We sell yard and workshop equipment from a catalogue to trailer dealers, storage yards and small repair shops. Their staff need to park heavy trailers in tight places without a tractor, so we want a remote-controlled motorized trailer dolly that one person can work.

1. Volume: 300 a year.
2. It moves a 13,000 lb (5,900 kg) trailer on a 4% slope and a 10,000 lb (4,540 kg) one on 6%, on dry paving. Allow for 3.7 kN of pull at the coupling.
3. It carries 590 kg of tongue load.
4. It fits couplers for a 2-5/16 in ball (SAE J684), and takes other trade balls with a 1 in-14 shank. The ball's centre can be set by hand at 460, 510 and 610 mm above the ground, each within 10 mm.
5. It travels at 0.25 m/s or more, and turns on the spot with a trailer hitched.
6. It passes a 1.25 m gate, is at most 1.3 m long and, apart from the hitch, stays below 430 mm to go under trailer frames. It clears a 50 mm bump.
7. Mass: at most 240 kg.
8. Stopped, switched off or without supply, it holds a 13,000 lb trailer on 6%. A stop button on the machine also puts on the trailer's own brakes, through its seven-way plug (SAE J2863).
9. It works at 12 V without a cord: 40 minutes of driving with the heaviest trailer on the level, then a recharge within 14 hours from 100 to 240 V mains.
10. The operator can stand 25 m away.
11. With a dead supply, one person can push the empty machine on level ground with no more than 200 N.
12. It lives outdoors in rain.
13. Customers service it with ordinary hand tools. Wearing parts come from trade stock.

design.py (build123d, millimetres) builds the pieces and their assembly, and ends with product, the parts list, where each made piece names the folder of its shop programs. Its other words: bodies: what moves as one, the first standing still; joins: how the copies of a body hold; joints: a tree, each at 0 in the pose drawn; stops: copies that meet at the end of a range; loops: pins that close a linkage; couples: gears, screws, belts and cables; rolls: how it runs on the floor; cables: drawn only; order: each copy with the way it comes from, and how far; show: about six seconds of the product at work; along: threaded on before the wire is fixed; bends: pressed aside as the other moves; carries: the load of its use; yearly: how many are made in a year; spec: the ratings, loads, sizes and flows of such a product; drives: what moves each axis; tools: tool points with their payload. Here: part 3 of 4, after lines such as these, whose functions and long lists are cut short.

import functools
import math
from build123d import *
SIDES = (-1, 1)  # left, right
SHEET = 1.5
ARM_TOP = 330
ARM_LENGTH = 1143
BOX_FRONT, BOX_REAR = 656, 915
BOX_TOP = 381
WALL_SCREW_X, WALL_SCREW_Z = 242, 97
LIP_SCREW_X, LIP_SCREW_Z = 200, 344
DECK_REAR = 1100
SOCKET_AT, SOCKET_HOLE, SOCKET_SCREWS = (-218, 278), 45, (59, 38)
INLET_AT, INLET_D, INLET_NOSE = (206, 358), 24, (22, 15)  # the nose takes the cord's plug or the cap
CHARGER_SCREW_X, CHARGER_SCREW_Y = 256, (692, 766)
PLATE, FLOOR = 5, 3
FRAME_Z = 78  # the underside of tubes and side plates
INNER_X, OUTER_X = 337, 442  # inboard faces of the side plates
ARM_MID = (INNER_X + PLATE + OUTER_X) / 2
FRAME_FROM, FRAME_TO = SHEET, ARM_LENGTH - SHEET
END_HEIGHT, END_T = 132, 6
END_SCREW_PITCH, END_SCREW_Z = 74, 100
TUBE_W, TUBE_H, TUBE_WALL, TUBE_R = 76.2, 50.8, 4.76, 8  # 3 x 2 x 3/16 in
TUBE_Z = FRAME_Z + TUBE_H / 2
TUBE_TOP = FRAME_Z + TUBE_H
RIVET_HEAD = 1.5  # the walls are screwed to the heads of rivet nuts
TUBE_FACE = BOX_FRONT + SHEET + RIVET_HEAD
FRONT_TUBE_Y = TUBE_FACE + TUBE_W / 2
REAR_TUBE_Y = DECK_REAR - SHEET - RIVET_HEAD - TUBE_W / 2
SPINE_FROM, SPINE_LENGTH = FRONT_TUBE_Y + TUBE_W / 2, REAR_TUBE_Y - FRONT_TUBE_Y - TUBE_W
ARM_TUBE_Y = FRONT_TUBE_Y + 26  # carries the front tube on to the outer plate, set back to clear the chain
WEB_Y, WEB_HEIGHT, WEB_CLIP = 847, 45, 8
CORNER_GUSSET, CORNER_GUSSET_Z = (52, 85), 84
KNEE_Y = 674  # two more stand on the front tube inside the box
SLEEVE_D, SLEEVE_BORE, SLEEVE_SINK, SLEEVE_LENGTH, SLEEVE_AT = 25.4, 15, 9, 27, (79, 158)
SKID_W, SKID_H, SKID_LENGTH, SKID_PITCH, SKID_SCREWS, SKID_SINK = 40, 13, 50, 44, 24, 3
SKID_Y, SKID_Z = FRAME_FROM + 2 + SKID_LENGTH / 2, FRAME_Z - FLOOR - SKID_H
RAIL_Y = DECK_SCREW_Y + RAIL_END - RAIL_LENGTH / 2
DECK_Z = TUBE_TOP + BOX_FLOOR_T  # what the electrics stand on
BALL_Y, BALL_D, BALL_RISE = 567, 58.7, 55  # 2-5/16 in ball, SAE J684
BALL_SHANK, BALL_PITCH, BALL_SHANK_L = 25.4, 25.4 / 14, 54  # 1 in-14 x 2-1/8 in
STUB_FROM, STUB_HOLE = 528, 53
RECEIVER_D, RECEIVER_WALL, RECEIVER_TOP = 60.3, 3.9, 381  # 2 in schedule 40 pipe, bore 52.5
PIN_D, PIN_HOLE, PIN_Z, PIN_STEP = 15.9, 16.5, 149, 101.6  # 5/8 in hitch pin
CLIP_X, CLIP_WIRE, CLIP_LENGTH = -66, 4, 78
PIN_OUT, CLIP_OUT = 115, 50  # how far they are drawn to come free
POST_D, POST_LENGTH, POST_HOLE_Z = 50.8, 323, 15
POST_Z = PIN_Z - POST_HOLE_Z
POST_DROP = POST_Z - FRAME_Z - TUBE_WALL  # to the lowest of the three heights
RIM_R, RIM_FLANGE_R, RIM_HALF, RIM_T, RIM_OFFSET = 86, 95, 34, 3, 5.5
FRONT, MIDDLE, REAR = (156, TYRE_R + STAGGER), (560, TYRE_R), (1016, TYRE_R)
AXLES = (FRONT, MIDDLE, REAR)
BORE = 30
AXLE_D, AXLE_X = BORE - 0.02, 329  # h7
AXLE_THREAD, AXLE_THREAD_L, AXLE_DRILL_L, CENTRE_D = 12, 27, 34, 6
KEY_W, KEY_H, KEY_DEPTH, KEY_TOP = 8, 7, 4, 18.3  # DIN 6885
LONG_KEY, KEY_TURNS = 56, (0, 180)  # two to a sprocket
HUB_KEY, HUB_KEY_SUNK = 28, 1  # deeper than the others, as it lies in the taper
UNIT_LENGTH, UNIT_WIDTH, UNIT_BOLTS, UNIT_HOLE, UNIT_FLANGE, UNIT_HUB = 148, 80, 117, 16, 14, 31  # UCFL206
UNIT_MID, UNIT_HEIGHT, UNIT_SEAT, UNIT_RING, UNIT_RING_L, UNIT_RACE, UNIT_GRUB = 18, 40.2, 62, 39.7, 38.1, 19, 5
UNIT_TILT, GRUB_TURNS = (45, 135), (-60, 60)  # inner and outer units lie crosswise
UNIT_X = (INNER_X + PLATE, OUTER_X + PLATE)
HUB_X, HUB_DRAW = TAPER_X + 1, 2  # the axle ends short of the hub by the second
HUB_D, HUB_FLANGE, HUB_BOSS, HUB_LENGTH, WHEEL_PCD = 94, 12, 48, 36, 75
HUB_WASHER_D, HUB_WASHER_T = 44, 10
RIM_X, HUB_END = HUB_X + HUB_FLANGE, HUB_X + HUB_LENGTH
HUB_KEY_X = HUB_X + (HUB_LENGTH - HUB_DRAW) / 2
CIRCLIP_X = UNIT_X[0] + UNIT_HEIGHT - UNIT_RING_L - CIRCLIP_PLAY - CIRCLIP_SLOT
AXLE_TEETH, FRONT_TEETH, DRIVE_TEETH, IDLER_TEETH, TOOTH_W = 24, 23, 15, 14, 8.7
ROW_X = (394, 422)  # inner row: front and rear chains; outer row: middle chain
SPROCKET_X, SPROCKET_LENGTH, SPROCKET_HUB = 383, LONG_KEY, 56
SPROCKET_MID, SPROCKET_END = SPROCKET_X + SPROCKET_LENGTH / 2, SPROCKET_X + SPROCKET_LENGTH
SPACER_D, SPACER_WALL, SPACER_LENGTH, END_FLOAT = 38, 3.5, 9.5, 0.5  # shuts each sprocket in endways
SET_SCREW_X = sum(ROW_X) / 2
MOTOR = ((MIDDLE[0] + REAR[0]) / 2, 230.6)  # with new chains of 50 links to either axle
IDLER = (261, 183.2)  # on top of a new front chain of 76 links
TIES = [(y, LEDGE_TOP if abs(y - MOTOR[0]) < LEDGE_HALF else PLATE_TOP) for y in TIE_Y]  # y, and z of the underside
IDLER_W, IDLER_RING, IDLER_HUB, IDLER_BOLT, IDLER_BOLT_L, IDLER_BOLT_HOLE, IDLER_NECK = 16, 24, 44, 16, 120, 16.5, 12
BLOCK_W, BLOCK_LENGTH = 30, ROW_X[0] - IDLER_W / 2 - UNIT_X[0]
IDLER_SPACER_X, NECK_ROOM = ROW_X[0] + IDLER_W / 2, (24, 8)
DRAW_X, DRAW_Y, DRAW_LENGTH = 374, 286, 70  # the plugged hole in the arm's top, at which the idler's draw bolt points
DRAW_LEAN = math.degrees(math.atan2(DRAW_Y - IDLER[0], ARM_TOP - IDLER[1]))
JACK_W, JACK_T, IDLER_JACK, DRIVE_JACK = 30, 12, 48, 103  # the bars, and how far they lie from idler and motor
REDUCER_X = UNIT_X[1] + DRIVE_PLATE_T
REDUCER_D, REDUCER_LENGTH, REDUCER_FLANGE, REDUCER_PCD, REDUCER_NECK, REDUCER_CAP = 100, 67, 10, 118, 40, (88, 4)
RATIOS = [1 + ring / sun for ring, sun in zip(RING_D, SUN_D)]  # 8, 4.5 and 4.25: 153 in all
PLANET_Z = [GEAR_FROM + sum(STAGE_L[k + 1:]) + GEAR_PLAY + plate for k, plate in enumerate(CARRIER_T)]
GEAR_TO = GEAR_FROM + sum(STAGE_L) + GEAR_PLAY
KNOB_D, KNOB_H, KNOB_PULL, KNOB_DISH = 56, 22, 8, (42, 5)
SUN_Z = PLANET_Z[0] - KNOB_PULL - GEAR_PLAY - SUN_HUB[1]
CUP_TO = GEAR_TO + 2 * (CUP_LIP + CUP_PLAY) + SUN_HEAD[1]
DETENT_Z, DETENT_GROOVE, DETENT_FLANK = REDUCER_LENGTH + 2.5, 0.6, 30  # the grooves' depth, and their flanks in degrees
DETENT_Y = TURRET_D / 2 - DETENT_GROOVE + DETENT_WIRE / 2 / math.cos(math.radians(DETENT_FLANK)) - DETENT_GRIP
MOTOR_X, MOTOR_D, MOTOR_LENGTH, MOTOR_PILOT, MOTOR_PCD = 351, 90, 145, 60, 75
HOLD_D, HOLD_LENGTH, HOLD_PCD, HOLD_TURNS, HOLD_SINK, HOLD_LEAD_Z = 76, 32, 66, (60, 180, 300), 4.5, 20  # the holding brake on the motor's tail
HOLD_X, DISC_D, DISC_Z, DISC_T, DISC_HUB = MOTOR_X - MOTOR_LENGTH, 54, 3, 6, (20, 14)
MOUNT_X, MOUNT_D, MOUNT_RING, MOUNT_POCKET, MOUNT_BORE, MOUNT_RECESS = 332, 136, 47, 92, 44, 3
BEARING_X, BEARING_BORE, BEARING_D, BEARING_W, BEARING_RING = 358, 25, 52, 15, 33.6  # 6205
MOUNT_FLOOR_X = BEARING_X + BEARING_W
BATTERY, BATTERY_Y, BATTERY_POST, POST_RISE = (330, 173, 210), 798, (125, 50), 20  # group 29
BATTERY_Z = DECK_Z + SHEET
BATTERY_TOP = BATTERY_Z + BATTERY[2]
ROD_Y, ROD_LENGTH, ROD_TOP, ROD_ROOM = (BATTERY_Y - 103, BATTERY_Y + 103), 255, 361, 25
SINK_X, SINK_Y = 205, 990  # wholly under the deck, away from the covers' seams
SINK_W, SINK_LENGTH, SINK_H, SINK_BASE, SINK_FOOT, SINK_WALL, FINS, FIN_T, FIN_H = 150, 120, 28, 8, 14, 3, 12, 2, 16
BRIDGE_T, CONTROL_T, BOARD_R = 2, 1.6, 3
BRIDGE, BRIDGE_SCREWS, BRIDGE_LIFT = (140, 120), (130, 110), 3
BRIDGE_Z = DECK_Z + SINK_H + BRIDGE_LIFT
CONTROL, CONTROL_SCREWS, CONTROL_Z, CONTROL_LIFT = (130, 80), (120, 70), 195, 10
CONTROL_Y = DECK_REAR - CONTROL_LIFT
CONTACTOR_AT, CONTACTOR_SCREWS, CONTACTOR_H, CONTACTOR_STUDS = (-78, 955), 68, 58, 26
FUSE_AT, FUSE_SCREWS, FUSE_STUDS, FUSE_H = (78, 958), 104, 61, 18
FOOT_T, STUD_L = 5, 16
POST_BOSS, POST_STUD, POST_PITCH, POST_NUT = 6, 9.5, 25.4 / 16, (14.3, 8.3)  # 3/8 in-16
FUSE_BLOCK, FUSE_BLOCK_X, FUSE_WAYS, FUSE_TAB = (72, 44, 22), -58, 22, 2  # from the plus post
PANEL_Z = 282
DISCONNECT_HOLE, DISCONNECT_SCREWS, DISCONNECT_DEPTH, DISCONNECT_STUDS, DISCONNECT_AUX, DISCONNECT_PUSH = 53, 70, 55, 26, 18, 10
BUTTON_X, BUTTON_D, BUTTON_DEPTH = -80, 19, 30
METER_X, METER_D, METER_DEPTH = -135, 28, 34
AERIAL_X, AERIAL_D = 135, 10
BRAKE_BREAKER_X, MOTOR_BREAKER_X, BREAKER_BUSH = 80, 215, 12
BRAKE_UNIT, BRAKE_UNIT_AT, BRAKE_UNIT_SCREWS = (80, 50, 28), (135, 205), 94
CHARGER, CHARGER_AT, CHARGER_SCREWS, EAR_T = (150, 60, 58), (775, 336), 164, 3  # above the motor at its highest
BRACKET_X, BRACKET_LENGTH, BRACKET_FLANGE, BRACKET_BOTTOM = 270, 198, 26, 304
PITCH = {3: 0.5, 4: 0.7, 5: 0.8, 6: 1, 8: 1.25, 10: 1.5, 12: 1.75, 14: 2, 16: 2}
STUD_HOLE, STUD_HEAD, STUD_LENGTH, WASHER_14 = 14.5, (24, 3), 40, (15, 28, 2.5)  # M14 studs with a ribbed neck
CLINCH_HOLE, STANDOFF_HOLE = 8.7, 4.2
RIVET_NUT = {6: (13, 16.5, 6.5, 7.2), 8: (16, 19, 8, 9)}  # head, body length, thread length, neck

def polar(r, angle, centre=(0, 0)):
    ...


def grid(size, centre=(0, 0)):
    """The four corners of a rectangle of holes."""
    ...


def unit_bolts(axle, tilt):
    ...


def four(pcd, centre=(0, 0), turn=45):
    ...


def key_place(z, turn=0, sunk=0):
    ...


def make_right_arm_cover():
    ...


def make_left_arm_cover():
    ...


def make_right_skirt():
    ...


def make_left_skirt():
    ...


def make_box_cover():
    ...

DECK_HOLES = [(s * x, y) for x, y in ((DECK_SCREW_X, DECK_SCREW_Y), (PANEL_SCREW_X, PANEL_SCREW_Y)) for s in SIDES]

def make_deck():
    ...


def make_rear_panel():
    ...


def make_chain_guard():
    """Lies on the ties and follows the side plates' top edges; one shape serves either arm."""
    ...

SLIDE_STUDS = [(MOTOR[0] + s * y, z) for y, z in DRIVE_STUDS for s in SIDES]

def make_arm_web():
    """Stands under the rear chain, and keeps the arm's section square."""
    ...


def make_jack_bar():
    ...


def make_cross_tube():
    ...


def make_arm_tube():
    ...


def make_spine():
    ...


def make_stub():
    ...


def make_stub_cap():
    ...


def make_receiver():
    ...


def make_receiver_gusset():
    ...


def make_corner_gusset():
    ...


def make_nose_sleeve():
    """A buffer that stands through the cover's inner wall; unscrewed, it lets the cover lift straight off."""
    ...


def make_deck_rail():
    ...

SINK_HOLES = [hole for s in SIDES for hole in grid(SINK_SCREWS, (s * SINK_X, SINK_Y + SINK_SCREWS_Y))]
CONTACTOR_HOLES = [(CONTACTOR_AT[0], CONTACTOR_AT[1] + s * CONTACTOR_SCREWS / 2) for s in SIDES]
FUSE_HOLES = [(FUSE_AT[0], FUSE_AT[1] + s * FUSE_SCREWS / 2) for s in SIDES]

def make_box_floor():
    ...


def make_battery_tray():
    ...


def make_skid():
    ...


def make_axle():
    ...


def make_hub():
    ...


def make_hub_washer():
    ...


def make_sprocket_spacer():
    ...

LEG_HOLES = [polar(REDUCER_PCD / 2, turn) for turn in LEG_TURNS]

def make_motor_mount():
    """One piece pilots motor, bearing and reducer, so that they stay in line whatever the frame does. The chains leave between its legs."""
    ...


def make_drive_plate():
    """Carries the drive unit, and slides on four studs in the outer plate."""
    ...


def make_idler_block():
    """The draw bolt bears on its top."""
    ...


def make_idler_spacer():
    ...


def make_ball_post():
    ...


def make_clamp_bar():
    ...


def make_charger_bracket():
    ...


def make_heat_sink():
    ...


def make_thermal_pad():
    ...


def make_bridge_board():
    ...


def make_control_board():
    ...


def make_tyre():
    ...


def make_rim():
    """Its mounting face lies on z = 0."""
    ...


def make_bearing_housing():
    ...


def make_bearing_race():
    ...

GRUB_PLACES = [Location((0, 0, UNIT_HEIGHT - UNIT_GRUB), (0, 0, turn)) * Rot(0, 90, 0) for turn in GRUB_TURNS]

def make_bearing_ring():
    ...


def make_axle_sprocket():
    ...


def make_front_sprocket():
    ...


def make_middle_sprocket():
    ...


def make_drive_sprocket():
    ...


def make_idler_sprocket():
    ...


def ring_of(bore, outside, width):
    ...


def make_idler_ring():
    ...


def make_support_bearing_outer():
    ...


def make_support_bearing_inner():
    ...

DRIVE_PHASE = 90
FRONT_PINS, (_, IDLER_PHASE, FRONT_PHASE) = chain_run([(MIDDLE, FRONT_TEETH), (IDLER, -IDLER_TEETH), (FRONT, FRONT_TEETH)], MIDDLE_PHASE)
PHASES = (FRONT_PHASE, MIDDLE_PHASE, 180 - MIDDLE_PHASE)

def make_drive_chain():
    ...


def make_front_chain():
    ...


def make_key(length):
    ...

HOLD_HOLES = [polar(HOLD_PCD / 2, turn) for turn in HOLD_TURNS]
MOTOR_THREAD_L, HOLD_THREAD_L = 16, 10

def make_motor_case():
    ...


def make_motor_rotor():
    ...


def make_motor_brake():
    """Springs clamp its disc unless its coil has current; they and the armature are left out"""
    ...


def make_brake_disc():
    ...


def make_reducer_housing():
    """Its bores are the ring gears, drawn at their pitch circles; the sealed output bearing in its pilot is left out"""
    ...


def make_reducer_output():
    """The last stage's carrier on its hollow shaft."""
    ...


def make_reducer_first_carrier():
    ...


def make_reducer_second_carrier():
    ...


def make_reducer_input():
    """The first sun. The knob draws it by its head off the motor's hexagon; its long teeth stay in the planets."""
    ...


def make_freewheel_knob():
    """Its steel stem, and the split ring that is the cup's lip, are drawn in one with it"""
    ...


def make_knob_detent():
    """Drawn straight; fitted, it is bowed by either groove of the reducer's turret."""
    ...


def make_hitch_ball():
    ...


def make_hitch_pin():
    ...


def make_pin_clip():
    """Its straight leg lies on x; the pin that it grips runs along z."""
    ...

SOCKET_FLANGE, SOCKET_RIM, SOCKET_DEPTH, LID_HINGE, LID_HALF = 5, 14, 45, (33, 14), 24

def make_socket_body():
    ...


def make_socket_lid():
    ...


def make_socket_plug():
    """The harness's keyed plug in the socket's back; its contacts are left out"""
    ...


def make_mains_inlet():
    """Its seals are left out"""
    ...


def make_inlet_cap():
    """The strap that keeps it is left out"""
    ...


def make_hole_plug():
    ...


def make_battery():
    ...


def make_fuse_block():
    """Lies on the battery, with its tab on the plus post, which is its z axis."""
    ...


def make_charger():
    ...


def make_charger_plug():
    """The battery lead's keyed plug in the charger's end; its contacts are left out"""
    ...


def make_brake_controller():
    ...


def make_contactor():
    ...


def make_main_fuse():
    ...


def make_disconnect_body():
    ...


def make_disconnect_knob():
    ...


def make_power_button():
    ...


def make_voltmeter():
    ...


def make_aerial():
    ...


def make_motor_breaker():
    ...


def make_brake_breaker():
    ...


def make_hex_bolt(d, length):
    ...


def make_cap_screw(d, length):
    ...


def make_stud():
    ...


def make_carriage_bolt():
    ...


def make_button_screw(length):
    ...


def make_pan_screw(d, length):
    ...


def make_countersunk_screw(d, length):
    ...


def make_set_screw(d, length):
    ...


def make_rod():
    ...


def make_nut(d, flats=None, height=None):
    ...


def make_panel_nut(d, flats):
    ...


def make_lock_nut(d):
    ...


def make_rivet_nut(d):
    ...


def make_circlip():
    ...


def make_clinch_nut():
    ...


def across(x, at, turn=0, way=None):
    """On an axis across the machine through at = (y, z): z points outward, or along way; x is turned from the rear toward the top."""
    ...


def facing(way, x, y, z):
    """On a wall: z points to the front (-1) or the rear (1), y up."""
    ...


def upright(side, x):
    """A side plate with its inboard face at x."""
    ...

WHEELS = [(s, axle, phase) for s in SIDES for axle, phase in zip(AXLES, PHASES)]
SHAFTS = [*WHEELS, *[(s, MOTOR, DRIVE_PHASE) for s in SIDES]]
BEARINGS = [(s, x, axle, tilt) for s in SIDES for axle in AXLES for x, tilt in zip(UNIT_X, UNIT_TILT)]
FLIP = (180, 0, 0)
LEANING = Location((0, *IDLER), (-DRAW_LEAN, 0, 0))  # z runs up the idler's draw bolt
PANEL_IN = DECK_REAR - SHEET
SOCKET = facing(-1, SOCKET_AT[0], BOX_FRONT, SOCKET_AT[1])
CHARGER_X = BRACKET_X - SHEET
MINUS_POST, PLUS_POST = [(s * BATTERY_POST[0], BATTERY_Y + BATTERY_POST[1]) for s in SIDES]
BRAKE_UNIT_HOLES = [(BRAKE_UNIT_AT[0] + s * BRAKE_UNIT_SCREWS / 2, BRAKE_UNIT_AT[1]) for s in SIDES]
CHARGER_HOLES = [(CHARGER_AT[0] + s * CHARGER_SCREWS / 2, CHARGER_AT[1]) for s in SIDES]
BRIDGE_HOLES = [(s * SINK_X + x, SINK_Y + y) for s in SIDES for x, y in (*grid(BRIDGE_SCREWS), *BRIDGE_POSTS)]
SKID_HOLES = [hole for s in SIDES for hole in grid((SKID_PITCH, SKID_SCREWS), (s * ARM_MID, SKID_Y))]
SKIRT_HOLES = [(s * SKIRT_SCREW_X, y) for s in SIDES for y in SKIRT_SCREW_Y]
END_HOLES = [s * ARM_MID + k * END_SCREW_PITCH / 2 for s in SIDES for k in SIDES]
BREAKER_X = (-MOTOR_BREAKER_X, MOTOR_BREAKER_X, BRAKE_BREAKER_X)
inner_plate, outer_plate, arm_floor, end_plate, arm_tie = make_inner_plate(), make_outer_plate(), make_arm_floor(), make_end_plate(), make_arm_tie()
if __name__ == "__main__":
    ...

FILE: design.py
    cross_tube, web, corner_gusset, sleeve, rail, skid = make_cross_tube(), make_arm_web(), make_corner_gusset(), make_nose_sleeve(), make_deck_rail(), make_skid()
    arm_tube, jack_bar, guard, drive_plate = make_arm_tube(), make_jack_bar(), make_chain_guard(), make_drive_plate()
    axle, hub, rim, tyre, long_key, hub_key = make_axle(), make_hub(), make_rim(), make_tyre(), make_key(LONG_KEY), make_key(HUB_KEY)
    housing, race, ring, circlip = make_bearing_housing(), make_bearing_race(), make_bearing_ring(), make_circlip()
    axle_sprocket, front_sprocket, middle_sprocket, drive_sprocket = make_axle_sprocket(), make_front_sprocket(), make_middle_sprocket(), make_drive_sprocket()
    drive_chain, front_chain, sprocket_spacer = make_drive_chain(), make_front_chain(), make_sprocket_spacer()
    idler, idler_ring, block, spacer = make_idler_sprocket(), make_idler_ring(), make_idler_block(), make_idler_spacer()
    case, rotor, mount, support_outer, support_inner = make_motor_case(), make_motor_rotor(), make_motor_mount(), make_support_bearing_outer(), make_support_bearing_inner()
    motor_brake, brake_disc = make_motor_brake(), make_brake_disc()
    reducer, output, sun, knob = make_reducer_housing(), make_reducer_output(), make_reducer_input(), make_freewheel_knob()
    first_carrier, second_carrier, detent = make_reducer_first_carrier(), make_reducer_second_carrier(), make_knob_detent()
    sink, pad, bridge, motor_breaker, plug = make_heat_sink(), make_thermal_pad(), make_bridge_board(), make_motor_breaker(), make_hole_plug()
    wheel_bolt, draw_bolt, cover_screw, wall_screw = (make_hex_bolt(*size) for size in ((10, 16), (10, DRAW_LENGTH), (6, 12), (6, 20)))
    stud, idler_bolt, wall_nut, rod_nut, washer_14 = make_stud(), make_carriage_bolt(), make_rivet_nut(6), make_rivet_nut(8), ring_of(*WASHER_14)
    nut_14, idler_nut, jam_nut, nut_5, nut_8 = make_lock_nut(14), make_nut(IDLER_BOLT), make_nut(8), make_lock_nut(5), make_lock_nut(8)
    reducer_screw, brake_screw, sleeve_screw = (make_cap_screw(*size) for size in ((10, 40), (4, 35), (8, 25)))
    grub, set_screw, motor_screw = make_set_screw(6, 6), make_set_screw(8, 8), make_button_screw(35)
    deck_screw, skid_screw, clinch_nut, rod, breaker_nut = make_button_screw(12), make_countersunk_screw(6, 20), make_clinch_nut(), make_rod(), make_panel_nut(BREAKER_BUSH, 15)
    panel_screw, guard_screw, bridge_screw, board_screw = (make_pan_screw(*size) for size in ((5, 16), (5, 8), (3, 10), (3, 6)))
    hub_washer, hub_screw, post_nut = make_hub_washer(), make_countersunk_screw(AXLE_THREAD, 35), make_nut(POST_STUD, *POST_NUT)
    lift, standoff = ring_of(3.2, 6, BRIDGE_LIFT), ring_of(3, STANDOFF_HOLE, CONTROL_LIFT)

    assembly = Compound(children=[
        Location((0, FRONT_TUBE_Y, TUBE_Z)) * cross_tube,  # Cross tube-1
        Location((0, REAR_TUBE_Y, TUBE_Z), (0, 0, 180)) * cross_tube,  # Cross tube-2
        Location((0, SPINE_FROM, TUBE_Z), (0, 0, 90)) * make_spine(),  # Spine-1
        Location((0, STUB_FROM, TUBE_Z), (0, 0, 90)) * make_stub(),  # Stub-1
        facing(-1, 0, STUB_FROM, TUBE_Z) * make_stub_cap(),  # Stub cap-1
        Location((0, BALL_Y, TUBE_TOP)) * make_receiver(),  # Receiver-1
        across(-PLATE / 2, (BALL_Y + RECEIVER_D / 2, TUBE_TOP), way=1) * make_receiver_gusset(),  # Receiver gusset-1
        *[upright(s, INNER_X) * inner_plate for s in SIDES],  # Inner plate
        *[upright(s, OUTER_X) * outer_plate for s in SIDES],  # Outer plate
        Location((-ARM_MID, 0, FRAME_Z), (0, 180, 0)) * arm_floor,  # Arm floor-1
        Location((ARM_MID, 0, FRAME_Z - FLOOR)) * arm_floor,  # Arm floor-2
        *[facing(-1, s * ARM_MID, y, FRAME_Z) * end_plate for s in SIDES for y in (FRAME_FROM + END_T, FRAME_TO)],  # End plate
        *[Location((s * ARM_MID, ARM_TUBE_Y, TUBE_Z), (0, 0, 90 - 90 * s)) * arm_tube for s in SIDES],  # Arm tube
        *[facing(-1, s * ARM_MID, WEB_Y, FRAME_Z) * web for s in SIDES],  # Arm web
        *[Location((s * ARM_MID, y, z)) * arm_tie for s in SIDES for y, z in TIES],  # Arm tie
        *[Location((s * ARM_MID, MOTOR[0], MOTOR[1] - DRIVE_JACK - JACK_T), (0, 0, 90 - 90 * s)) * jack_bar for s in SIDES],  # Jack bar
        *[LEANING * Location((s * ARM_MID, 0, IDLER_JACK), (0, 0, 90 - 90 * s)) * jack_bar for s in SIDES],  # Jack bar
        *[Location((s * INNER_X, RAIL_Y, 0), (0, 0, 90 - 90 * s)) * rail for s in SIDES],  # Deck rail
        Location((-INNER_X, TUBE_FACE, CORNER_GUSSET_Z + PLATE), FLIP) * corner_gusset,  # Corner gusset-1
        Location((INNER_X, TUBE_FACE, CORNER_GUSSET_Z), (0, 0, 180)) * corner_gusset,  # Corner gusset-2
        facing(-1, -INNER_X, KNEE_Y + PLATE / 2, TUBE_TOP) * corner_gusset,  # Corner gusset-3
        facing(1, INNER_X, KNEE_Y - PLATE / 2, TUBE_TOP) * corner_gusset,  # Corner gusset-4
        Location((0, 0, TUBE_TOP)) * make_box_floor(),  # Box floor-1
        Location((0, BATTERY_Y, DECK_Z)) * make_battery_tray(),  # Battery tray-1
        *[facing(way, s * WALL_SCREW_X, y + way * TUBE_W / 2, WALL_SCREW_Z) * wall_nut for way, y in ((-1, FRONT_TUBE_Y), (1, REAR_TUBE_Y)) for s in SIDES],  # Wall nut
        *[Location((0, y, TUBE_TOP)) * rod_nut for y in ROD_Y],  # Rod nut
        *[Location((s * ARM_MID + k * SKID_PITCH / 2, SKID_Y, SKID_Z), FLIP) * skid for s in SIDES for k in SIDES],  # Skid
        *[Location((*hole, SKID_Z + SKID_SINK), FLIP) * skid_screw for hole in SKID_HOLES],  # Skid screw
        *[Location((*hole, FRAME_Z)) * clinch_nut for hole in SKID_HOLES],  # Skid nut

        *[across(s * x, at, tilt) * housing for s, x, at, tilt in BEARINGS],  # Bearing housing
        *[across(s * x, at, tilt) * race for s, x, at, tilt in BEARINGS],  # Bearing outer ring
        *[across(s * x, at, 90) * ring for s, x, at, _ in BEARINGS],  # Bearing inner ring
        *[across(s * x, at, 90) * place * Pos(0, 0, AXLE_D / 2 + 6) * grub for s, x, at, _ in BEARINGS for place in GRUB_PLACES],  # Grub screw
        *[across(s * (x - PLATE), bolt, way=-s) * stud for s, x, at, tilt in BEARINGS for bolt in unit_bolts(at, tilt)],  # Bearing bolt
        *[across(s * (x + UNIT_FLANGE), bolt, 15) * nut_14 for s, x, at, tilt in BEARINGS for bolt in unit_bolts(at, tilt)],  # Bearing nut
        *[across(s * AXLE_X, at, phase) * axle for s, at, phase in WHEELS],  # Axle
        *[across(s * CIRCLIP_X, at, phase) * circlip for s, at, phase in WHEELS],  # Circlip
        *[across(s * SPROCKET_MID, at, phase) * key_place(0, turn) * long_key for s, at, phase in SHAFTS for turn in KEY_TURNS],  # Sprocket key
        *[across(s * SPROCKET_X, FRONT, PHASES[0]) * front_sprocket for s in SIDES],  # Front sprocket
        *[across(s * SPROCKET_X, MIDDLE, PHASES[1]) * middle_sprocket for s in SIDES],  # Middle sprocket
        *[across(s * SPROCKET_X, REAR, PHASES[2]) * axle_sprocket for s in SIDES],  # Axle sprocket
        *[across(s * SPROCKET_X, MOTOR, DRIVE_PHASE) * drive_sprocket for s in SIDES],  # Drive sprocket
        *[across(s * SET_SCREW_X, at, phase) * key_place(0) * Pos(0, 0, KEY_H + 8) * set_screw for s, at, phase in SHAFTS],  # Set screw
        *[across(s * SPROCKET_END, at) * sprocket_spacer for s, at, _ in WHEELS],  # Sprocket spacer
        *[across(s * (SPROCKET_X - SPACER_LENGTH), MOTOR) * sprocket_spacer for s in SIDES],  # Sprocket spacer
        *[across(s * HUB_KEY_X, at, phase) * key_place(0, sunk=HUB_KEY_SUNK) * hub_key for s, at, phase in WHEELS],  # Hub key
        *[across(s * HUB_X, at, phase) * hub for s, at, phase in WHEELS],  # Hub
        *[across(s * HUB_END, at) * hub_washer for s, at, _ in WHEELS],  # Hub washer
        *[across(s * (HUB_END + HUB_WASHER_T), at) * hub_screw for s, at, _ in WHEELS],  # Hub screw
        *[across(s * RIM_X, at, phase) * rim for s, at, phase in WHEELS],  # Rim
        *[across(s * (RIM_X + RIM_OFFSET), at, -90) * tyre for s, at, _ in WHEELS],  # Tyre
        *[across(s * (RIM_X + RIM_T), bolt) * wheel_bolt for s, at, phase in WHEELS for bolt in four(WHEEL_PCD, at, phase + 45)],  # Wheel bolt

        *[across(s * UNIT_X[1], MOTOR, 90) * drive_plate for s in SIDES],  # Drive plate
        *[across(s * OUTER_X, at, way=-s) * stud for s in SIDES for at in SLIDE_STUDS],  # Drive stud
        *[across(s * REDUCER_X, at) * washer_14 for s in SIDES for at in SLIDE_STUDS],  # Drive washer
        *[across(s * (REDUCER_X + WASHER_14[2]), at, 30) * nut_14 for s in SIDES for at in SLIDE_STUDS],  # Drive nut
        *[across(s * REDUCER_X, MOTOR, 90) * reducer for s in SIDES],  # Reducer housing
        *[across(s * REDUCER_X, MOTOR, DRIVE_PHASE) * output for s in SIDES],  # Reducer output
        *[across(s * REDUCER_X, MOTOR) * second_carrier for s in SIDES],  # Reducer second carrier
        *[across(s * REDUCER_X, MOTOR) * first_carrier for s in SIDES],  # Reducer first carrier
        *[across(s * REDUCER_X, MOTOR) * sun for s in SIDES],  # Reducer input
        *[across(s * REDUCER_X, MOTOR) * knob for s in SIDES],  # Freewheel knob
        *[across(s * REDUCER_X, MOTOR) * Pos(0, k * DETENT_Y, DETENT_Z) * detent for s in SIDES for k in SIDES],  # Knob detent
        *[across(s * REDUCER_X, MOTOR, 90) * Pos(*at, REDUCER_FLANGE) * reducer_screw for s in SIDES for at in LEG_HOLES],  # Reducer screw
        *[across(s * MOUNT_X, MOTOR, 90) * mount for s in SIDES],  # Motor mount
        *[across(s * BEARING_X, MOTOR) * support_outer for s in SIDES],  # Support bearing outer ring
        *[across(s * BEARING_X, MOTOR) * support_inner for s in SIDES],  # Support bearing inner ring
        *[across(s * MOTOR_X, MOTOR) * case for s in SIDES],  # Motor case
        *[across(s * MOTOR_X, MOTOR) * rotor for s in SIDES],  # Motor rotor
        *[across(s * MOUNT_FLOOR_X, at) * motor_screw for s in SIDES for at in four(MOTOR_PCD, MOTOR)],  # Motor screw
        *[across(s * HOLD_X, MOTOR, way=-s) * motor_brake for s in SIDES],  # Motor brake
        *[across(s * HOLD_X, MOTOR, way=-s) * brake_disc for s in SIDES],  # Brake disc
        *[across(s * HOLD_X, MOTOR, way=-s) * Pos(*at, HOLD_LENGTH - HOLD_SINK) * brake_screw for s in SIDES for at in HOLD_HOLES],  # Brake screw
        *[Location((s * DRAW_X, MOTOR[0], MOTOR[1] - MOUNT_D / 2 - DRAW_LENGTH), FLIP) * draw_bolt for s in SIDES],  # Draw bolt
        *[across(s * ROW_X[1], MOTOR, way=1) * drive_chain for s in SIDES],  # Drive chain
        *[across(s * ROW_X[0], MOTOR, 180, way=-1) * drive_chain for s in SIDES],  # Drive chain
        *[across(s * ROW_X[0], MIDDLE, way=1) * front_chain for s in SIDES],  # Front chain
        *[across(s * UNIT_X[0], IDLER, -DRAW_LEAN) * block for s in SIDES],  # Idler block
        *[across(s * IDLER_SPACER_X, IDLER) * spacer for s in SIDES],  # Idler spacer
        *[across(s * ROW_X[0], IDLER, IDLER_PHASE) * idler for s in SIDES],  # Idler sprocket
        *[across(s * (ROW_X[0] - IDLER_W / 2), IDLER) * idler_ring for s in SIDES],  # Idler inner ring
        *[across(s * UNIT_X[1], IDLER) * idler_bolt for s in SIDES],  # Idler bolt
        *[across(s * INNER_X, IDLER, way=-s) * idler_nut for s in SIDES],  # Idler nut
        *[LEANING * Pos(s * DRAW_X, 0, BLOCK_W / 2 + DRAW_LENGTH) * draw_bolt for s in SIDES],  # Draw bolt
        *[Location((s * ARM_MID, 0, 0)) * guard for s in SIDES],  # Chain guard
        *[Location((s * ARM_MID, y, z + PLATE + SHEET)) * guard_screw for s in SIDES for y, z in TIES],  # Guard screw

        Location((0, BATTERY_Y, BATTERY_Z)) * make_battery(),  # Battery-1
        Location((*PLUS_POST, BATTERY_TOP)) * make_fuse_block(),  # Fuse block-1
        *[Location((*post, BATTERY_TOP + POST_BOSS + tab)) * post_nut for post, tab in ((PLUS_POST, FUSE_TAB), (MINUS_POST, 0))],  # Post nut
        Location((0, BATTERY_Y, BATTERY_TOP)) * make_clamp_bar(),  # Clamp bar-1
        *[Location((0, y, ROD_TOP)) * rod for y in ROD_Y],  # Clamp rod
        *[Location((0, y, TUBE_TOP + RIVET_HEAD)) * jam_nut for y in ROD_Y],  # Jam nut
        *[Location((0, y, BATTERY_TOP + PLATE)) * nut_8 for y in ROD_Y],  # Clamp nut
        *[Location((s * SINK_X, SINK_Y, DECK_Z)) * sink for s in SIDES],  # Heat sink
        *[Location((s * SINK_X, SINK_Y, DECK_Z + SINK_H)) * pad for s in SIDES],  # Thermal pad
        *[Location((*hole, DECK_Z + SINK_H)) * lift for hole in BRIDGE_HOLES],  # Board spacer
        *[Location((s * SINK_X, SINK_Y, BRIDGE_Z)) * bridge for s in SIDES],  # Bridge board
        *[Location((*hole, BRIDGE_Z + BRIDGE_T)) * bridge_screw for hole in BRIDGE_HOLES],  # Bridge screw
        Location((*CONTACTOR_AT, DECK_Z)) * make_contactor(),  # Contactor-1
        Location((*FUSE_AT, DECK_Z)) * make_main_fuse(),  # Main fuse-1
        *[Location((*hole, DECK_Z + SINK_WALL)) * panel_screw for hole in SINK_HOLES],  # Foot screw
        *[Location((*hole, DECK_Z + FOOT_T)) * panel_screw for hole in CONTACTOR_HOLES + FUSE_HOLES],  # Foot screw
        *[Location((*hole, TUBE_TOP), FLIP) * nut_5 for hole in SINK_HOLES + CONTACTOR_HOLES + FUSE_HOLES],  # Foot nut

        Location((0, 0, 0)) * make_left_arm_cover(),  # Left arm cover-1
        Location((0, 0, 0)) * make_right_arm_cover(),  # Right arm cover-1
        Location((0, 0, 0)) * make_left_skirt(),  # Left skirt-1
        Location((0, 0, 0)) * make_right_skirt(),  # Right skirt-1
        Location((0, 0, 0)) * make_deck(),  # Deck-1
        Location((0, 0, 0)) * make_rear_panel(),  # Rear panel-1
        Location((0, 0, 0)) * make_box_cover(),  # Box cover-1
        Location((0, 0, 0)) * make_charger_bracket(),  # Charger bracket-1
        *[Location((s * DRAW_X, DRAW_Y, ARM_TOP)) * plug for s in SIDES],  # Hole plug
        *[across(s * INNER_X, SLEEVE_AT, way=-s) * sleeve for s in SIDES],  # Nose sleeve
        *[across(s * (INNER_X - SLEEVE_LENGTH + SLEEVE_SINK), SLEEVE_AT, way=-s) * sleeve_screw for s in SIDES],  # Sleeve screw
        *[Location((*hole, ARM_TOP - 2 * SHEET), FLIP) * clinch_nut for hole in SKIRT_HOLES],  # Clinch nut
        *[Location((CHARGER_SCREW_X, y, BOX_TOP - 2 * SHEET), FLIP) * clinch_nut for y in CHARGER_SCREW_Y],  # Clinch nut
        *[facing(-1, s * LIP_SCREW_X, BOX_REAR - 2 * SHEET, LIP_SCREW_Z) * clinch_nut for s in SIDES],  # Clinch nut
        *[Location((*hole, ARM_TOP - SHEET - t), FLIP) * clinch_nut for hole, t in zip(DECK_HOLES, (FLOOR, FLOOR, SHEET, SHEET))],  # Clinch nut
        *[Location((*hole, ARM_TOP)) * cover_screw for hole in SKIRT_HOLES],  # Cover screw
        *[Location((CHARGER_SCREW_X, y, BOX_TOP)) * cover_screw for y in CHARGER_SCREW_Y],  # Cover screw
        *[facing(1, s * LIP_SCREW_X, BOX_REAR, LIP_SCREW_Z) * cover_screw for s in SIDES],  # Cover screw
        *[facing(way, x, y, END_SCREW_Z) * cover_screw for way, y in ((-1, 0), (1, ARM_LENGTH)) for x in END_HOLES],  # Cover screw
        *[facing(way, s * WALL_SCREW_X, y, WALL_SCREW_Z) * wall_screw for way, y in ((-1, BOX_FRONT), (1, DECK_REAR)) for s in SIDES],  # Wall screw
        *[Location((*hole, ARM_TOP)) * deck_screw for hole in DECK_HOLES],  # Deck screw

        SOCKET * make_socket_body(),  # Trailer socket-1
        SOCKET * make_socket_lid(),  # Socket lid-1
        SOCKET * make_socket_plug(),  # Socket plug-1
        facing(-1, INLET_AT[0], BOX_FRONT, INLET_AT[1]) * make_mains_inlet(),  # Mains inlet-1
        facing(-1, INLET_AT[0], BOX_FRONT, INLET_AT[1]) * make_inlet_cap(),  # Inlet cap-1
        facing(1, INLET_AT[0], BOX_FRONT + SHEET, INLET_AT[1]) * make_panel_nut(INLET_D, 30),  # Inlet nut-1
        across(CHARGER_X, CHARGER_AT, way=-1) * make_charger(),  # Charger-1
        across(CHARGER_X, CHARGER_AT, way=-1) * make_charger_plug(),  # Charger plug-1
        facing(1, 0, DECK_REAR, PANEL_Z) * make_disconnect_body(),  # Disconnect-1
        facing(1, 0, DECK_REAR, PANEL_Z) * make_disconnect_knob(),  # Disconnect knob-1
        facing(1, BUTTON_X, DECK_REAR, PANEL_Z) * make_power_button(),  # Power button-1
        facing(-1, BUTTON_X, PANEL_IN, PANEL_Z) * make_panel_nut(BUTTON_D, 22),  # Button nut-1
        facing(1, METER_X, DECK_REAR, PANEL_Z) * make_voltmeter(),  # Voltmeter-1
        facing(-1, METER_X, PANEL_IN, PANEL_Z) * make_panel_nut(METER_D, 34),  # Voltmeter nut-1
        facing(1, AERIAL_X, DECK_REAR, PANEL_Z) * make_aerial(),  # Aerial-1
        facing(-1, AERIAL_X, PANEL_IN, PANEL_Z) * make_panel_nut(AERIAL_D, 14),  # Aerial nut-1
        *[facing(1, x, DECK_REAR, PANEL_Z) * motor_breaker for x in BREAKER_X[:2]],  # Motor breaker
        facing(1, BRAKE_BREAKER_X, DECK_REAR, PANEL_Z) * make_brake_breaker(),  # Brake breaker-1
        *[facing(1, x, DECK_REAR, PANEL_Z) * breaker_nut for x in BREAKER_X],  # Breaker nut
        facing(-1, BRAKE_UNIT_AT[0], PANEL_IN, BRAKE_UNIT_AT[1]) * make_brake_controller(),  # Brake controller-1
        facing(-1, 0, CONTROL_Y, CONTROL_Z) * make_control_board(),  # Control board-1
        *[facing(-1, x, DECK_REAR, z) * standoff for x, z in grid(CONTROL_SCREWS, (0, CONTROL_Z))],  # Standoff
        *[facing(-1, x, CONTROL_Y - CONTROL_T, z) * board_screw for x, z in grid(CONTROL_SCREWS, (0, CONTROL_Z))],  # Board screw
        *[facing(-1, x, BOX_FRONT - SOCKET_FLANGE, z) * panel_screw for x, z in grid(SOCKET_SCREWS, SOCKET_AT)],  # Panel screw
        *[across(CHARGER_X - EAR_T, hole, way=-1) * panel_screw for hole in CHARGER_HOLES],  # Panel screw
        *[facing(1, s * DISCONNECT_SCREWS / 2, DECK_REAR + FOOT_T, PANEL_Z) * panel_screw for s in SIDES],  # Panel screw
        *[facing(1, x, DECK_REAR, z) * panel_screw for x, z in BRAKE_UNIT_HOLES],  # Panel screw
        *[facing(1, x, BOX_FRONT + SHEET, z) * nut_5 for x, z in grid(SOCKET_SCREWS, SOCKET_AT)],  # Panel nut
        *[across(BRACKET_X, hole) * nut_5 for hole in CHARGER_HOLES],  # Panel nut
        *[facing(-1, s * DISCONNECT_SCREWS / 2, PANEL_IN, PANEL_Z) * nut_5 for s in SIDES],  # Panel nut
        *[facing(-1, x, PANEL_IN - EAR_T, z) * nut_5 for x, z in BRAKE_UNIT_HOLES],  # Panel nut

        Location((0, BALL_Y, POST_Z)) * make_ball_post(),  # Ball post-1
        Location((0, BALL_Y, POST_Z + POST_LENGTH)) * make_hitch_ball(),  # Hitch ball-1
        Location((0, BALL_Y, PIN_Z)) * make_hitch_pin(),  # Hitch pin-1
        across(CLIP_X, (BALL_Y, PIN_Z), -90) * make_pin_clip(),  # Pin clip-1
    ])


# ---------------------------------------------------------------- the product

def n(name, *numbers):
    return [f"{name}-{k}" for k in numbers]


def each(name, k, count):
    """The k-th set of count copies."""
    return n(name, *range(count * (k - 1) + 1, count * k + 1))


def thread(male, d, pitch, start, end):
    return {"male": male, "d": d, "pitch": pitch, "from": list(start), "to": list(end)}


def made(name, material, finish, *threads):
    return {name: {"folder": name.lower().replace(" ", "_"), "material": material, "finish": finish, **({"threads": list(threads)} if threads else {})}}


def bought(name, what, material, finish, grams, *threads):
    return {name: {"bought": what, "material": material, "finish": finish, "grams": grams, **({"threads": list(threads)} if threads else {})}}


def panel_nut(name, what, d, pitch, grams):
    return bought(name, what, "brass", "nickel", grams, thread(False, d, pitch, (0, 0, 0), (0, 0, 3)))


def rivet_nut(name, d, grams):
    _, length, threaded, _ = RIVET_NUT[d]
    return bought(name, f"blind rivet nut M{d}, flat head, sheet 3-5.5, steel", "zinc steel", "zinc steel", grams, thread(False, d, PITCH[d], (0, 0, threaded - length), (0, 0, -length)))


WHITE, BLACK = "#f2f3f4 paint", "black plastic"
S235, S355, DC01 = "mild steel S235", "structural steel S355", "steel DC01"
UNIT = "two-bolt flange ball bearing unit, sealed, UCFL206 pattern, 30 mm shaft"
WHEEL = "semi-pneumatic turf wheel 12 x 3 in on a pressed four-bolt rim"
MOTOR_NAME = "permanent-magnet dc motor 12 V 1270 W peak, 4650 rpm, sealed, face-mounted, with thermal switch and a hexagon on each end of its long shaft"
HOLDING_BRAKE = "spring-applied holding brake 2 N m, released by 12 V 15 W"
REDUCER = "three-stage planetary reducer 153:1, 320 N m, of the 12 V winch pattern, case-hardened, greased and sealed, with dowelled flange, hollow output shaft and freewheel knob"
IDLER_NAME = "idler sprocket 530, 14 teeth, on a sealed needle bearing, bore 16"
SOCKET_NAME = "seven-way flat-blade trailer socket SAE J2863, 12 V 30 A, with sprung lid and plug-in harness"
INLET_NAME = "round two-pin mains inlet 5 A 250 V, sealed to IP67 with its plug or its screw cap on, with moulded-in leads and a cord to fit"
CHARGER_NAME = "potted class II battery charger, 100 to 240 V in, 12 V 10 A out, fused, with plug-in battery lead"
DISCONNECT = "push-pull emergency stop battery disconnect switch 12 V 250 A continuous, with a normally closed 10 A auxiliary contact"
STUD = "press-in stud M14 x 40 with ribbed neck, class 8.8, zinc plated"
SET_SCREW_Z = SET_SCREW_X - SPROCKET_X
SET_THREAD = thread(False, 8, PITCH[8], (SPROCKET_HUB / 2, 0, SET_SCREW_Z), (KEY_TOP, 0, SET_SCREW_Z))
STUD_THREAD = thread(True, 14, PITCH[14], (0, 0, -PLATE - PITCH[14]), (0, 0, -STUD_LENGTH))
BUSH_THREAD = thread(True, BREAKER_BUSH, 1, (0, 0, -SHEET), (0, 0, 10))

# The ball, and every screw that has no lock nut, is fitted with medium threadlocker; it is not listed as a join
PIECES = {
    **{k: v for name in ("Left arm cover", "Right arm cover", "Left skirt", "Right skirt", "Box cover", "Deck", "Rear panel", "Charger bracket", "Battery tray") for k, v in made(name, DC01, WHITE).items()},
    **{k: v for name in ("Inner plate", "Outer plate", "Stub", "Receiver", "Stub cap", "Receiver gusset", "Corner gusset", "End plate", "Arm web", "Arm tie") for k, v in made(name, S355, WHITE).items()},
    **{k: v for name in ("Arm floor", "Box floor", "Deck rail", "Jack bar") for k, v in made(name, S235, WHITE).items()},
    **{k: v for name in ("Cross tube", "Spine", "Arm tube") for k, v in made(name, S355, WHITE).items()},
    **made("Chain guard", "aluminium 5052-H32", "aluminium"),
    **made("Skid", "acetal (POM)", BLACK),
    **made("Axle", "alloy steel 42CrMo4", "zinc steel"),
    **made("Hub", "alloy steel 42CrMo4", WHITE),
    **made("Hub washer", S355, WHITE),
    **made("Nose sleeve", "free-cutting steel 11SMnPb30", WHITE),
    **made("Sprocket spacer", S235, "zinc steel"),
    **made("Motor mount", "aluminium 6061-T6", "aluminium"),
    **made("Drive plate", S355, "zinc steel"),
    **made("Idler block", S235, "zinc steel"),
    **made("Idler spacer", "free-cutting steel 11SMnPb30", "zinc steel"),
    **made("Ball post", "steel C45", "chrome"),
    **made("Clamp bar", S355, "zinc steel"),
    **made("Heat sink", "aluminium 6063-T6", "aluminium"),
    **made("Thermal pad", "silicone", "#8fa7c0 plastic"),  # a filled, heat-conducting grade
    **made("Bridge board", "FR4", "green plastic"),
    **made("Control board", "FR4", "green plastic"),
    **bought("Tyre", WHEEL, "rubber NR", "black rubber", 2300),
    **bought("Rim", WHEEL, DC01, WHITE, 1300),
    **bought("Bearing housing", UNIT, "cast iron", "dark grey paint", 620),
    **bought("Bearing outer ring", UNIT, "bearing steel 100Cr6", "bright steel", 170),
    **bought("Bearing inner ring", UNIT, "bearing steel 100Cr6", "bright steel", 140,
             *[thread(False, 6, 1, *[(*polar(r, turn), UNIT_HEIGHT - UNIT_GRUB) for r in (UNIT_RING / 2, BORE / 2)]) for turn in GRUB_TURNS]),
    **bought("Front sprocket", "sprocket 530, 23 hardened teeth, bore 30, two keyways 8", "steel C45", "blackened steel", 1240, SET_THREAD),
    **bought("Axle sprocket", "sprocket 530, 24 hardened teeth, bore 30, two keyways 8", "steel C45", "blackened steel", 1300, SET_THREAD),
    **bought("Middle sprocket", "double single sprocket 530, 23 and 24 hardened teeth, bore 30, two keyways 8", "steel C45", "blackened steel", 1800, SET_THREAD),
    **bought("Drive sprocket", "double single sprocket 530, 2 x 15 hardened teeth, bore 30, two keyways 8", "steel C45", "blackened steel", 970, SET_THREAD),
    **bought("Idler sprocket", IDLER_NAME, "steel C45", "blackened steel", 270),
    **bought("Idler inner ring", IDLER_NAME, "bearing steel 100Cr6", "bright steel", 31),
    **bought("Drive chain", "sealed roller chain 530, simplex, 41 kN, 50 pitches", "steel", "steel", 930),
    **bought("Front chain", "sealed roller chain 530, simplex, 41 kN, 76 pitches", "steel", "steel", 1410),
    **bought("Sprocket key", "parallel key DIN6885 A 8 x 7 x 56, steel C45", "steel C45", "bright steel", 24),
    **bought("Hub key", "parallel key DIN6885 A 8 x 7 x 28, steel C45", "steel C45", "bright steel", 12),
    **bought("Motor case", MOTOR_NAME, "steel", "black paint", 2700, *[thread(False, 6, PITCH[6], (*at, 0), (*at, -MOTOR_THREAD_L)) for at in four(MOTOR_PCD)],
             *[thread(False, 4, PITCH[4], (*at, -MOTOR_LENGTH), (*at, HOLD_THREAD_L - MOTOR_LENGTH)) for at in HOLD_HOLES]),
    **bought("Motor rotor", MOTOR_NAME, "steel", "copper", 2000),
    **bought("Motor brake", HOLDING_BRAKE, "steel", "zinc steel", 600),
    **bought("Brake disc", HOLDING_BRAKE, "steel", "steel", 50),
    **bought("Reducer housing", REDUCER, "steel", "#2b2b2e paint", 2900),
    **bought("Reducer output", REDUCER, "steel", "steel", 1270),
    **bought("Reducer second carrier", REDUCER, "steel", "steel", 490),
    **bought("Reducer first carrier", REDUCER, "steel", "steel", 370),
    **bought("Reducer input", REDUCER, "steel", "steel", 25),
    **bought("Freewheel knob", REDUCER, "PA6-GF30", BLACK, 80),
    "Knob detent": {"bought": REDUCER, "material": "spring steel", "finish": "bright steel", "grams": 0.3, "flexible": True},
    **bought("Hitch ball", "hitch ball 2-5/16 in, SAE J684, shank 1 in-14", "steel", "chrome", 1290, thread(True, BALL_SHANK, BALL_PITCH, (0, 0, 0), (0, 0, -BALL_SHANK_L))),
    **bought("Hitch pin", "bent hitch pin 5/8 in", "steel", "zinc steel", 268),
    "Pin clip": {"bought": "hairpin clip, 4 mm spring wire, for a 5/8 in pin", "material": "spring steel", "finish": "zinc steel", "grams": 18, "flexible": True},
    **bought("Trailer socket", SOCKET_NAME, "PA6", BLACK, 110),
    **bought("Socket lid", SOCKET_NAME, "PA6", BLACK, 15),
    **bought("Socket plug", SOCKET_NAME, "PA6", BLACK, 30),
    **bought("Mains inlet", INLET_NAME, "PA6 V0", BLACK, 14, thread(True, INLET_D, 1.5, (0, 0, 0), (0, 0, -16)),
             thread(True, INLET_NOSE[0], 1.5, (0, 0, 3), (0, 0, INLET_NOSE[1]))),
    **bought("Inlet cap", INLET_NAME, "PA6 V0", BLACK, 5, thread(False, INLET_NOSE[0], 1.5, (0, 0, 4), (0, 0, INLET_NOSE[1]))),
    **bought("Hole plug", "nylon snap plug for a 25 mm hole in 1.5 mm sheet", "pa66", BLACK, 3),
    **bought("Battery", "sealed deep-cycle lead-acid battery 12 V 110 Ah, group 29", "PP", BLACK, 27000,
             *[thread(True, POST_STUD, POST_PITCH, *[(s * BATTERY_POST[0], BATTERY_POST[1], BATTERY[2] + z) for z in (POST_BOSS, POST_RISE)]) for s in SIDES]),
    **bought("Fuse block", "battery-post fuse block 32 V, three blade fuses: 7.5 A, 30 A and 15 A", "PBT-GF30", BLACK, 100),
    **bought("Post nut", "battery post nut 3/8 in-16", "stainless steel 304", "stainless steel", 7, thread(False, POST_STUD, POST_PITCH, (0, 0, 0), (0, 0, POST_NUT[1]))),
    **bought("Charger", CHARGER_NAME, "PC V0", BLACK, 750),
    **bought("Charger plug", CHARGER_NAME, "PA6 V0", BLACK, 10),
    **bought("Brake controller", "trailer brake controller 12 V 20 A, with an on input, and a release input that it pulls up itself", "ABS", BLACK, 160),
    **bought("Contactor", "sealed dc contactor 250 A continuous, coil 12 V 0.5 A", "PBT-GF30", BLACK, 430),
    **bought("Main fuse", "ANL fuse 250 A 32 V in its holder", "PBT-GF30", BLACK, 150),
    **bought("Disconnect", DISCONNECT, "PBT-GF30", BLACK, 400),
    **bought("Disconnect knob", DISCONNECT, "PA6", "#c0281e plastic", 35),
    **bought("Power button", "push button 19 mm, latching, two poles, 10 A, lit 12 V", "stainless steel 304", "stainless steel", 25, thread(True, BUTTON_D, 1, (0, 0, 0), (0, 0, -16))),
    **bought("Voltmeter", "round panel voltmeter 6 to 30 V", "PC", BLACK, 25, thread(True, METER_D, 1.5, (0, 0, 0), (0, 0, -METER_DEPTH))),
    **bought("Aerial", "stub aerial 2.4 GHz, bulkhead mount, with U.FL lead", "TPE", "black rubber", 15, thread(True, AERIAL_D, 0.75, (0, 0, 0), (0, 0, -14))),
    **bought("Motor breaker", "push-to-reset thermal circuit breaker 100 A 32 V", "bakelite", BLACK, 120, BUSH_THREAD),
    **bought("Brake breaker", "push-to-reset thermal circuit breaker 20 A 32 V", "bakelite", BLACK, 25, BUSH_THREAD),
    **panel_nut("Button nut", "panel nut M19 x 1", BUTTON_D, 1, 4),
    **panel_nut("Voltmeter nut", "panel nut M28 x 1.5", METER_D, 1.5, 9),
    **panel_nut("Aerial nut", "panel nut M10 x 0.75", AERIAL_D, 0.75, 2),
    **panel_nut("Breaker nut", "panel nut M12 x 1", BREAKER_BUSH, 1, 2),
    **panel_nut("Inlet nut", "panel nut M24 x 1.5", INLET_D, 1.5, 8),
    **rivet_nut("Wall nut", 6, 4.7),
    **rivet_nut("Rod nut", 8, 7.3),
    **bought("Bearing bolt", STUD, "steel", "zinc steel", 53, STUD_THREAD),
    **bought("Drive stud", STUD, "steel", "zinc steel", 53, STUD_THREAD),
    **bought("Idler bolt", "carriage bolt DIN 603 M16 x 120, full shank, class 8.8, zinc plated", "steel", "zinc steel", 225,
             thread(True, IDLER_BOLT, PITCH[IDLER_BOLT], (0, 0, 38 - IDLER_BOLT_L), (0, 0, -IDLER_BOLT_L))),
    **bought("Circlip", "shaft circlip DIN 471 30 x 1.5, groove 28.6 x 1.6", "spring steel", "blackened spring steel", 3.2),
    **bought("Board spacer", "nylon spacer sleeve 3.2 x 6 x 3", "PA6", "white plastic", 0.1),
    **{name: {"bought": what} for name, what in {
        "Support bearing outer ring": "BEARING 6205", "Support bearing inner ring": "BEARING 6205",
        "Bearing nut": "ISO7040 M14", "Drive nut": "ISO7040 M14", "Drive washer": "ISO7089 M14", "Grub screw": "ISO4026 M6x6", "Set screw": "ISO4026 M8x8",
        "Hub screw": "ISO10642 M12x35", "Wheel bolt": "ISO4017 M10x16", "Reducer screw": "ISO4762 M10x40", "Motor screw": "ISO7380 M6x35", "Brake screw": "ISO4762 M4x35",
        "Idler nut": "ISO4035 M16", "Draw bolt": "ISO4017 M10x70", "Guard screw": "ISO7045 M5x8", "Wall screw": "ISO4017 M6x20", "Sleeve screw": "ISO4762 M8x25",
        "Skid screw": "ISO10642 M6x20", "Skid nut": "CLINCH M6", "Clamp rod": "ROD M8x255", "Jam nut": "ISO4032 M8", "Clamp nut": "ISO7040 M8",
        "Bridge screw": "ISO7045 M3x10", "Board screw": "ISO7045 M3x6", "Foot screw": "ISO7045 M5x16", "Foot nut": "ISO7040 M5", "Panel screw": "ISO7045 M5x16", "Panel nut": "ISO7040 M5",
        "Cover screw": "ISO4017 M6x12", "Deck screw": "ISO7380 M6x12", "Clinch nut": "CLINCH M6", "Standoff": "STANDOFF M3x10"}.items()},
}

UP, DOWN, FORE, AFT = (0, 0, 1), (0, 0, -1), (0, -1, 0), (0, 1, 0)
HANDS = ((1, -1, "left"), (2, 1, "right"))  # copy number, side, name
ROWS = ("front", "middle", "rear")


def sprocket_of(k, row):
    return f"{'Axle' if row == 'rear' else row.capitalize()} sprocket-{k}"


def hinge(name, x, at, **more):
    return {"name": name, "type": "hinge", "on": "frame", "moves": name, "at": [x, *at], "axis": [1, 0, 0], **more}


def put(copies, way=None, travel=0):
    return {"put": [copies] if isinstance(copies, str) else copies, **({"from": list(way), "travel": travel} if way else {})}


def group(name, *steps):
    return {"group": name, "steps": list(steps)}


BODIES, JOINTS, LOOPS, COUPLES, STOPS, DRIVES = {"frame": []}, [], [], [], [], []
for k, s, hand in HANDS:
    for w, row, at in zip(range(3 * k - 2, 3 * k + 1), ROWS, AXLES):
        BODIES[f"{hand} {row} wheel"] = [*[f"{name}-{w}" for name in ("Axle", "Circlip", "Sprocket spacer", "Set screw", "Hub key", "Hub", "Hub washer", "Hub screw", "Rim", "Tyre")],
                                         sprocket_of(k, row), *each("Sprocket key", w, 2), *each("Bearing inner ring", w, 2), *each("Grub screw", w, 4), *each("Wheel bolt", w, 4)]
        JOINTS.append(hinge(f"{hand} {row} wheel", s * OUTER_X, at))
    BODIES[f"{hand} output"] = [f"Reducer output-{k}", f"Drive sprocket-{k}", *each("Sprocket key", 6 + k, 2), f"Set screw-{6 + k}", f"Sprocket spacer-{6 + k}",
                                f"Support bearing inner ring-{k}"]
    BODIES[f"{hand} second carrier"] = [f"Reducer second carrier-{k}"]
    BODIES[f"{hand} first carrier"] = [f"Reducer first carrier-{k}"]
    BODIES[f"{hand} sun"] = [f"Reducer input-{k}"]
    BODIES[f"{hand} rotor"] = [f"Motor rotor-{k}", f"Brake disc-{k}"]
    BODIES[f"{hand} idler"] = [f"Idler sprocket-{k}"]
    BODIES[f"{hand} freewheel"] = [f"Freewheel knob-{k}", *each("Knob detent", k, 2)]
    # Drive unit and idler are drawn clamped in their slots, as set for new chains
    JOINTS += [hinge(f"{hand} output", s * OUTER_X, MOTOR), hinge(f"{hand} rotor", s * MOTOR_X, MOTOR), hinge(f"{hand} idler", s * ROW_X[0], IDLER),
               {"name": f"{hand} freewheel", "type": "slide", "on": "frame", "moves": f"{hand} freewheel", "at": [s * (REDUCER_X + REDUCER_LENGTH), *MOTOR],
                "axis": [s, 0, 0], "range": [0, KNOB_PULL], "holds_by": [f"Knob detent-{2 * k}", f"Reducer housing-{k}"]},
               {"name": f"{hand} sun", "type": "slide", "on": f"{hand} rotor", "moves": f"{hand} sun", "at": [s * (REDUCER_X + SUN_Z), *MOTOR],
                "axis": [s, 0, 0], "range": [0, KNOB_PULL]},
               *[hinge(f"{hand} {stage} carrier", s * (REDUCER_X + z), MOTOR) for stage, z in zip(("first", "second"), PLANET_Z)]]
    LOOPS.append({"between": [f"{hand} sun", f"{hand} freewheel"], "at": [s * (REDUCER_X + (GEAR_TO + CUP_TO) / 2), *MOTOR], "axis": [1, 0, 0]})  # the sun's head in the knob's cup
    STOPS += [{"joint": f"{hand} freewheel", "at": at, "between": [f"Freewheel knob-{k}", f"Reducer housing-{k}"]} for at in (0, KNOB_PULL)]
    # The rotor drives and the wheels follow, unless the knob has drawn the sun off its hexagon; the train is listed from the middle wheel backward
    COUPLES += [
        {"follows": f"{hand} output", "drive": f"{hand} middle wheel", "between": [f"Drive sprocket-{k}", f"Middle sprocket-{k}"], "belt": f"Drive chain-{k}",
         "ratio": AXLE_TEETH / DRIVE_TEETH},
        {"follows": f"{hand} rear wheel", "drive": f"{hand} output", "between": [sprocket_of(k, "rear"), f"Drive sprocket-{k}"], "belt": f"Drive chain-{2 + k}",
         "ratio": DRIVE_TEETH / AXLE_TEETH},
        {"follows": f"{hand} front wheel", "drive": f"{hand} middle wheel", "between": [sprocket_of(k, "front"), f"Middle sprocket-{k}"], "belt": f"Front chain-{k}", "ratio": 1},
        {"follows": f"{hand} idler", "drive": f"{hand} middle wheel", "between": [f"Idler sprocket-{k}", f"Middle sprocket-{k}"], "belt": f"Front chain-{k}",
         "ratio": -FRONT_TEETH / IDLER_TEETH, "crossed": True},
        {"follows": f"{hand} second carrier", "drive": f"{hand} output", "ratio": RATIOS[2], "between": [f"Reducer second carrier-{k}", f"Reducer output-{k}"], "unit": True},
        {"follows": f"{hand} first carrier", "drive": f"{hand} second carrier", "ratio": RATIOS[1], "between": [f"Reducer first carrier-{k}", f"Reducer second carrier-{k}"], "unit": True},
        {"follows": f"{hand} rotor", "drive": f"{hand} first carrier", "ratio": RATIOS[0], "between": [f"Reducer input-{k}", f"Reducer first carrier-{k}"], "unit": True}]
    # 2.61 N m peak at 4650 rpm, through 153 x 24 / 15 at 73 %: 465 N m and 19 rpm at the wheels, 60 ft/min on the ground.
    DRIVES.append({"joint": f"{hand} middle wheel", "by": [f"Motor case-{k}", f"Motor rotor-{k}"], "rated": 285, "peak": 465, "speed": 114, "brake": True})

BODIES |= {"post": ["Ball post-1", "Hitch ball-1"], "pin": ["Hitch pin-1"], "clip": ["Pin clip-1"], "lid": ["Socket lid-1"], "stop knob": ["Disconnect knob-1"]}
# For the highest of the three ball heights, pin and clip move to the receiver's upper hole; their joints stay at the lower one
JOINTS += [
    {"name": "clip", "type": "slide", "on": "frame", "moves": "clip", "at": [CLIP_X, BALL_Y, PIN_Z], "axis": UP, "range": [0, CLIP_OUT], "comes_out": True,
     "holds_by": ["Pin clip-1", "Hitch pin-1"]},
    {"name": "pin", "type": "slide", "on": "frame", "moves": "pin", "at": [0, BALL_Y, PIN_Z], "axis": [1, 0, 0], "range": [0, PIN_OUT], "comes_out": True,
     "after": {"clip": CLIP_OUT}},
    {"name": "ball height", "type": "slide", "on": "frame", "moves": "post", "at": [0, BALL_Y, RECEIVER_TOP], "axis": UP, "range": [-POST_DROP, PIN_STEP],
     "after": {"clip": CLIP_OUT, "pin": PIN_OUT}, "comes_out": True, "holds_by": ["Hitch pin-1", "Ball post-1"]},
    {"name": "socket lid", "type": "hinge", "on": "frame", "moves": "lid", "at": [SOCKET_AT[0], BOX_FRONT - LID_HINGE[1], SOCKET_AT[1] + LID_HINGE[0]], "axis": [-1, 0, 0],
     "range": [0, 100], "holds_by": ["Socket lid-1", "Trailer socket-1"]},
    {"name": "stop button", "type": "slide", "on": "frame", "moves": "stop knob", "at": [0, DECK_REAR, PANEL_Z], "axis": FORE, "range": [0, DISCONNECT_PUSH],
     "holds_by": ["Disconnect knob-1", "Disconnect-1"]}]
STOPS += [{"joint": "ball height", "at": -POST_DROP, "between": ["Ball post-1", "Stub-1"]},
          *[{"joint": "socket lid", "at": at, "between": ["Socket lid-1", "Trailer socket-1"]} for at in (0, 100)],
          *[{"joint": "stop button", "at": at, "between": ["Disconnect knob-1", "Disconnect-1"]} for at in (0, DISCONNECT_PUSH)]]

# The frame is MIG welded in a jig with dummy axles.
WELDS = [("Spine-1", "Cross tube-1"), ("Spine-1", "Cross tube-2"), ("Stub-1", "Cross tube-1"), ("Stub cap-1", "Stub-1"), ("Receiver-1", "Stub-1"),
         ("Receiver gusset-1", "Receiver-1"), ("Receiver gusset-1", "Stub-1"), ("Box floor-1", "Cross tube-1"), ("Box floor-1", "Cross tube-2"), ("Battery tray-1", "Box floor-1")]
for k in (1, 2):
    WELDS += [(part, plate) for plate in (f"Inner plate-{k}", f"Outer plate-{k}")
              for part in (f"Arm floor-{k}", *n("Jack bar", k, k + 2), *each("End plate", k, 2), f"Arm tube-{k}", f"Arm web-{k}", *each("Arm tie", k, 5))]
    WELDS += [(part, f"Arm floor-{k}") for part in (*each("End plate", k, 2), f"Arm tube-{k}", f"Arm web-{k}")]
    WELDS += [(part, f"Inner plate-{k}") for part in ("Cross tube-1", "Cross tube-2", "Box floor-1", *n("Corner gusset", k, k + 2), f"Deck rail-{k}")]
    WELDS += [(part, "Cross tube-1") for part in n("Corner gusset", k, k + 2)]
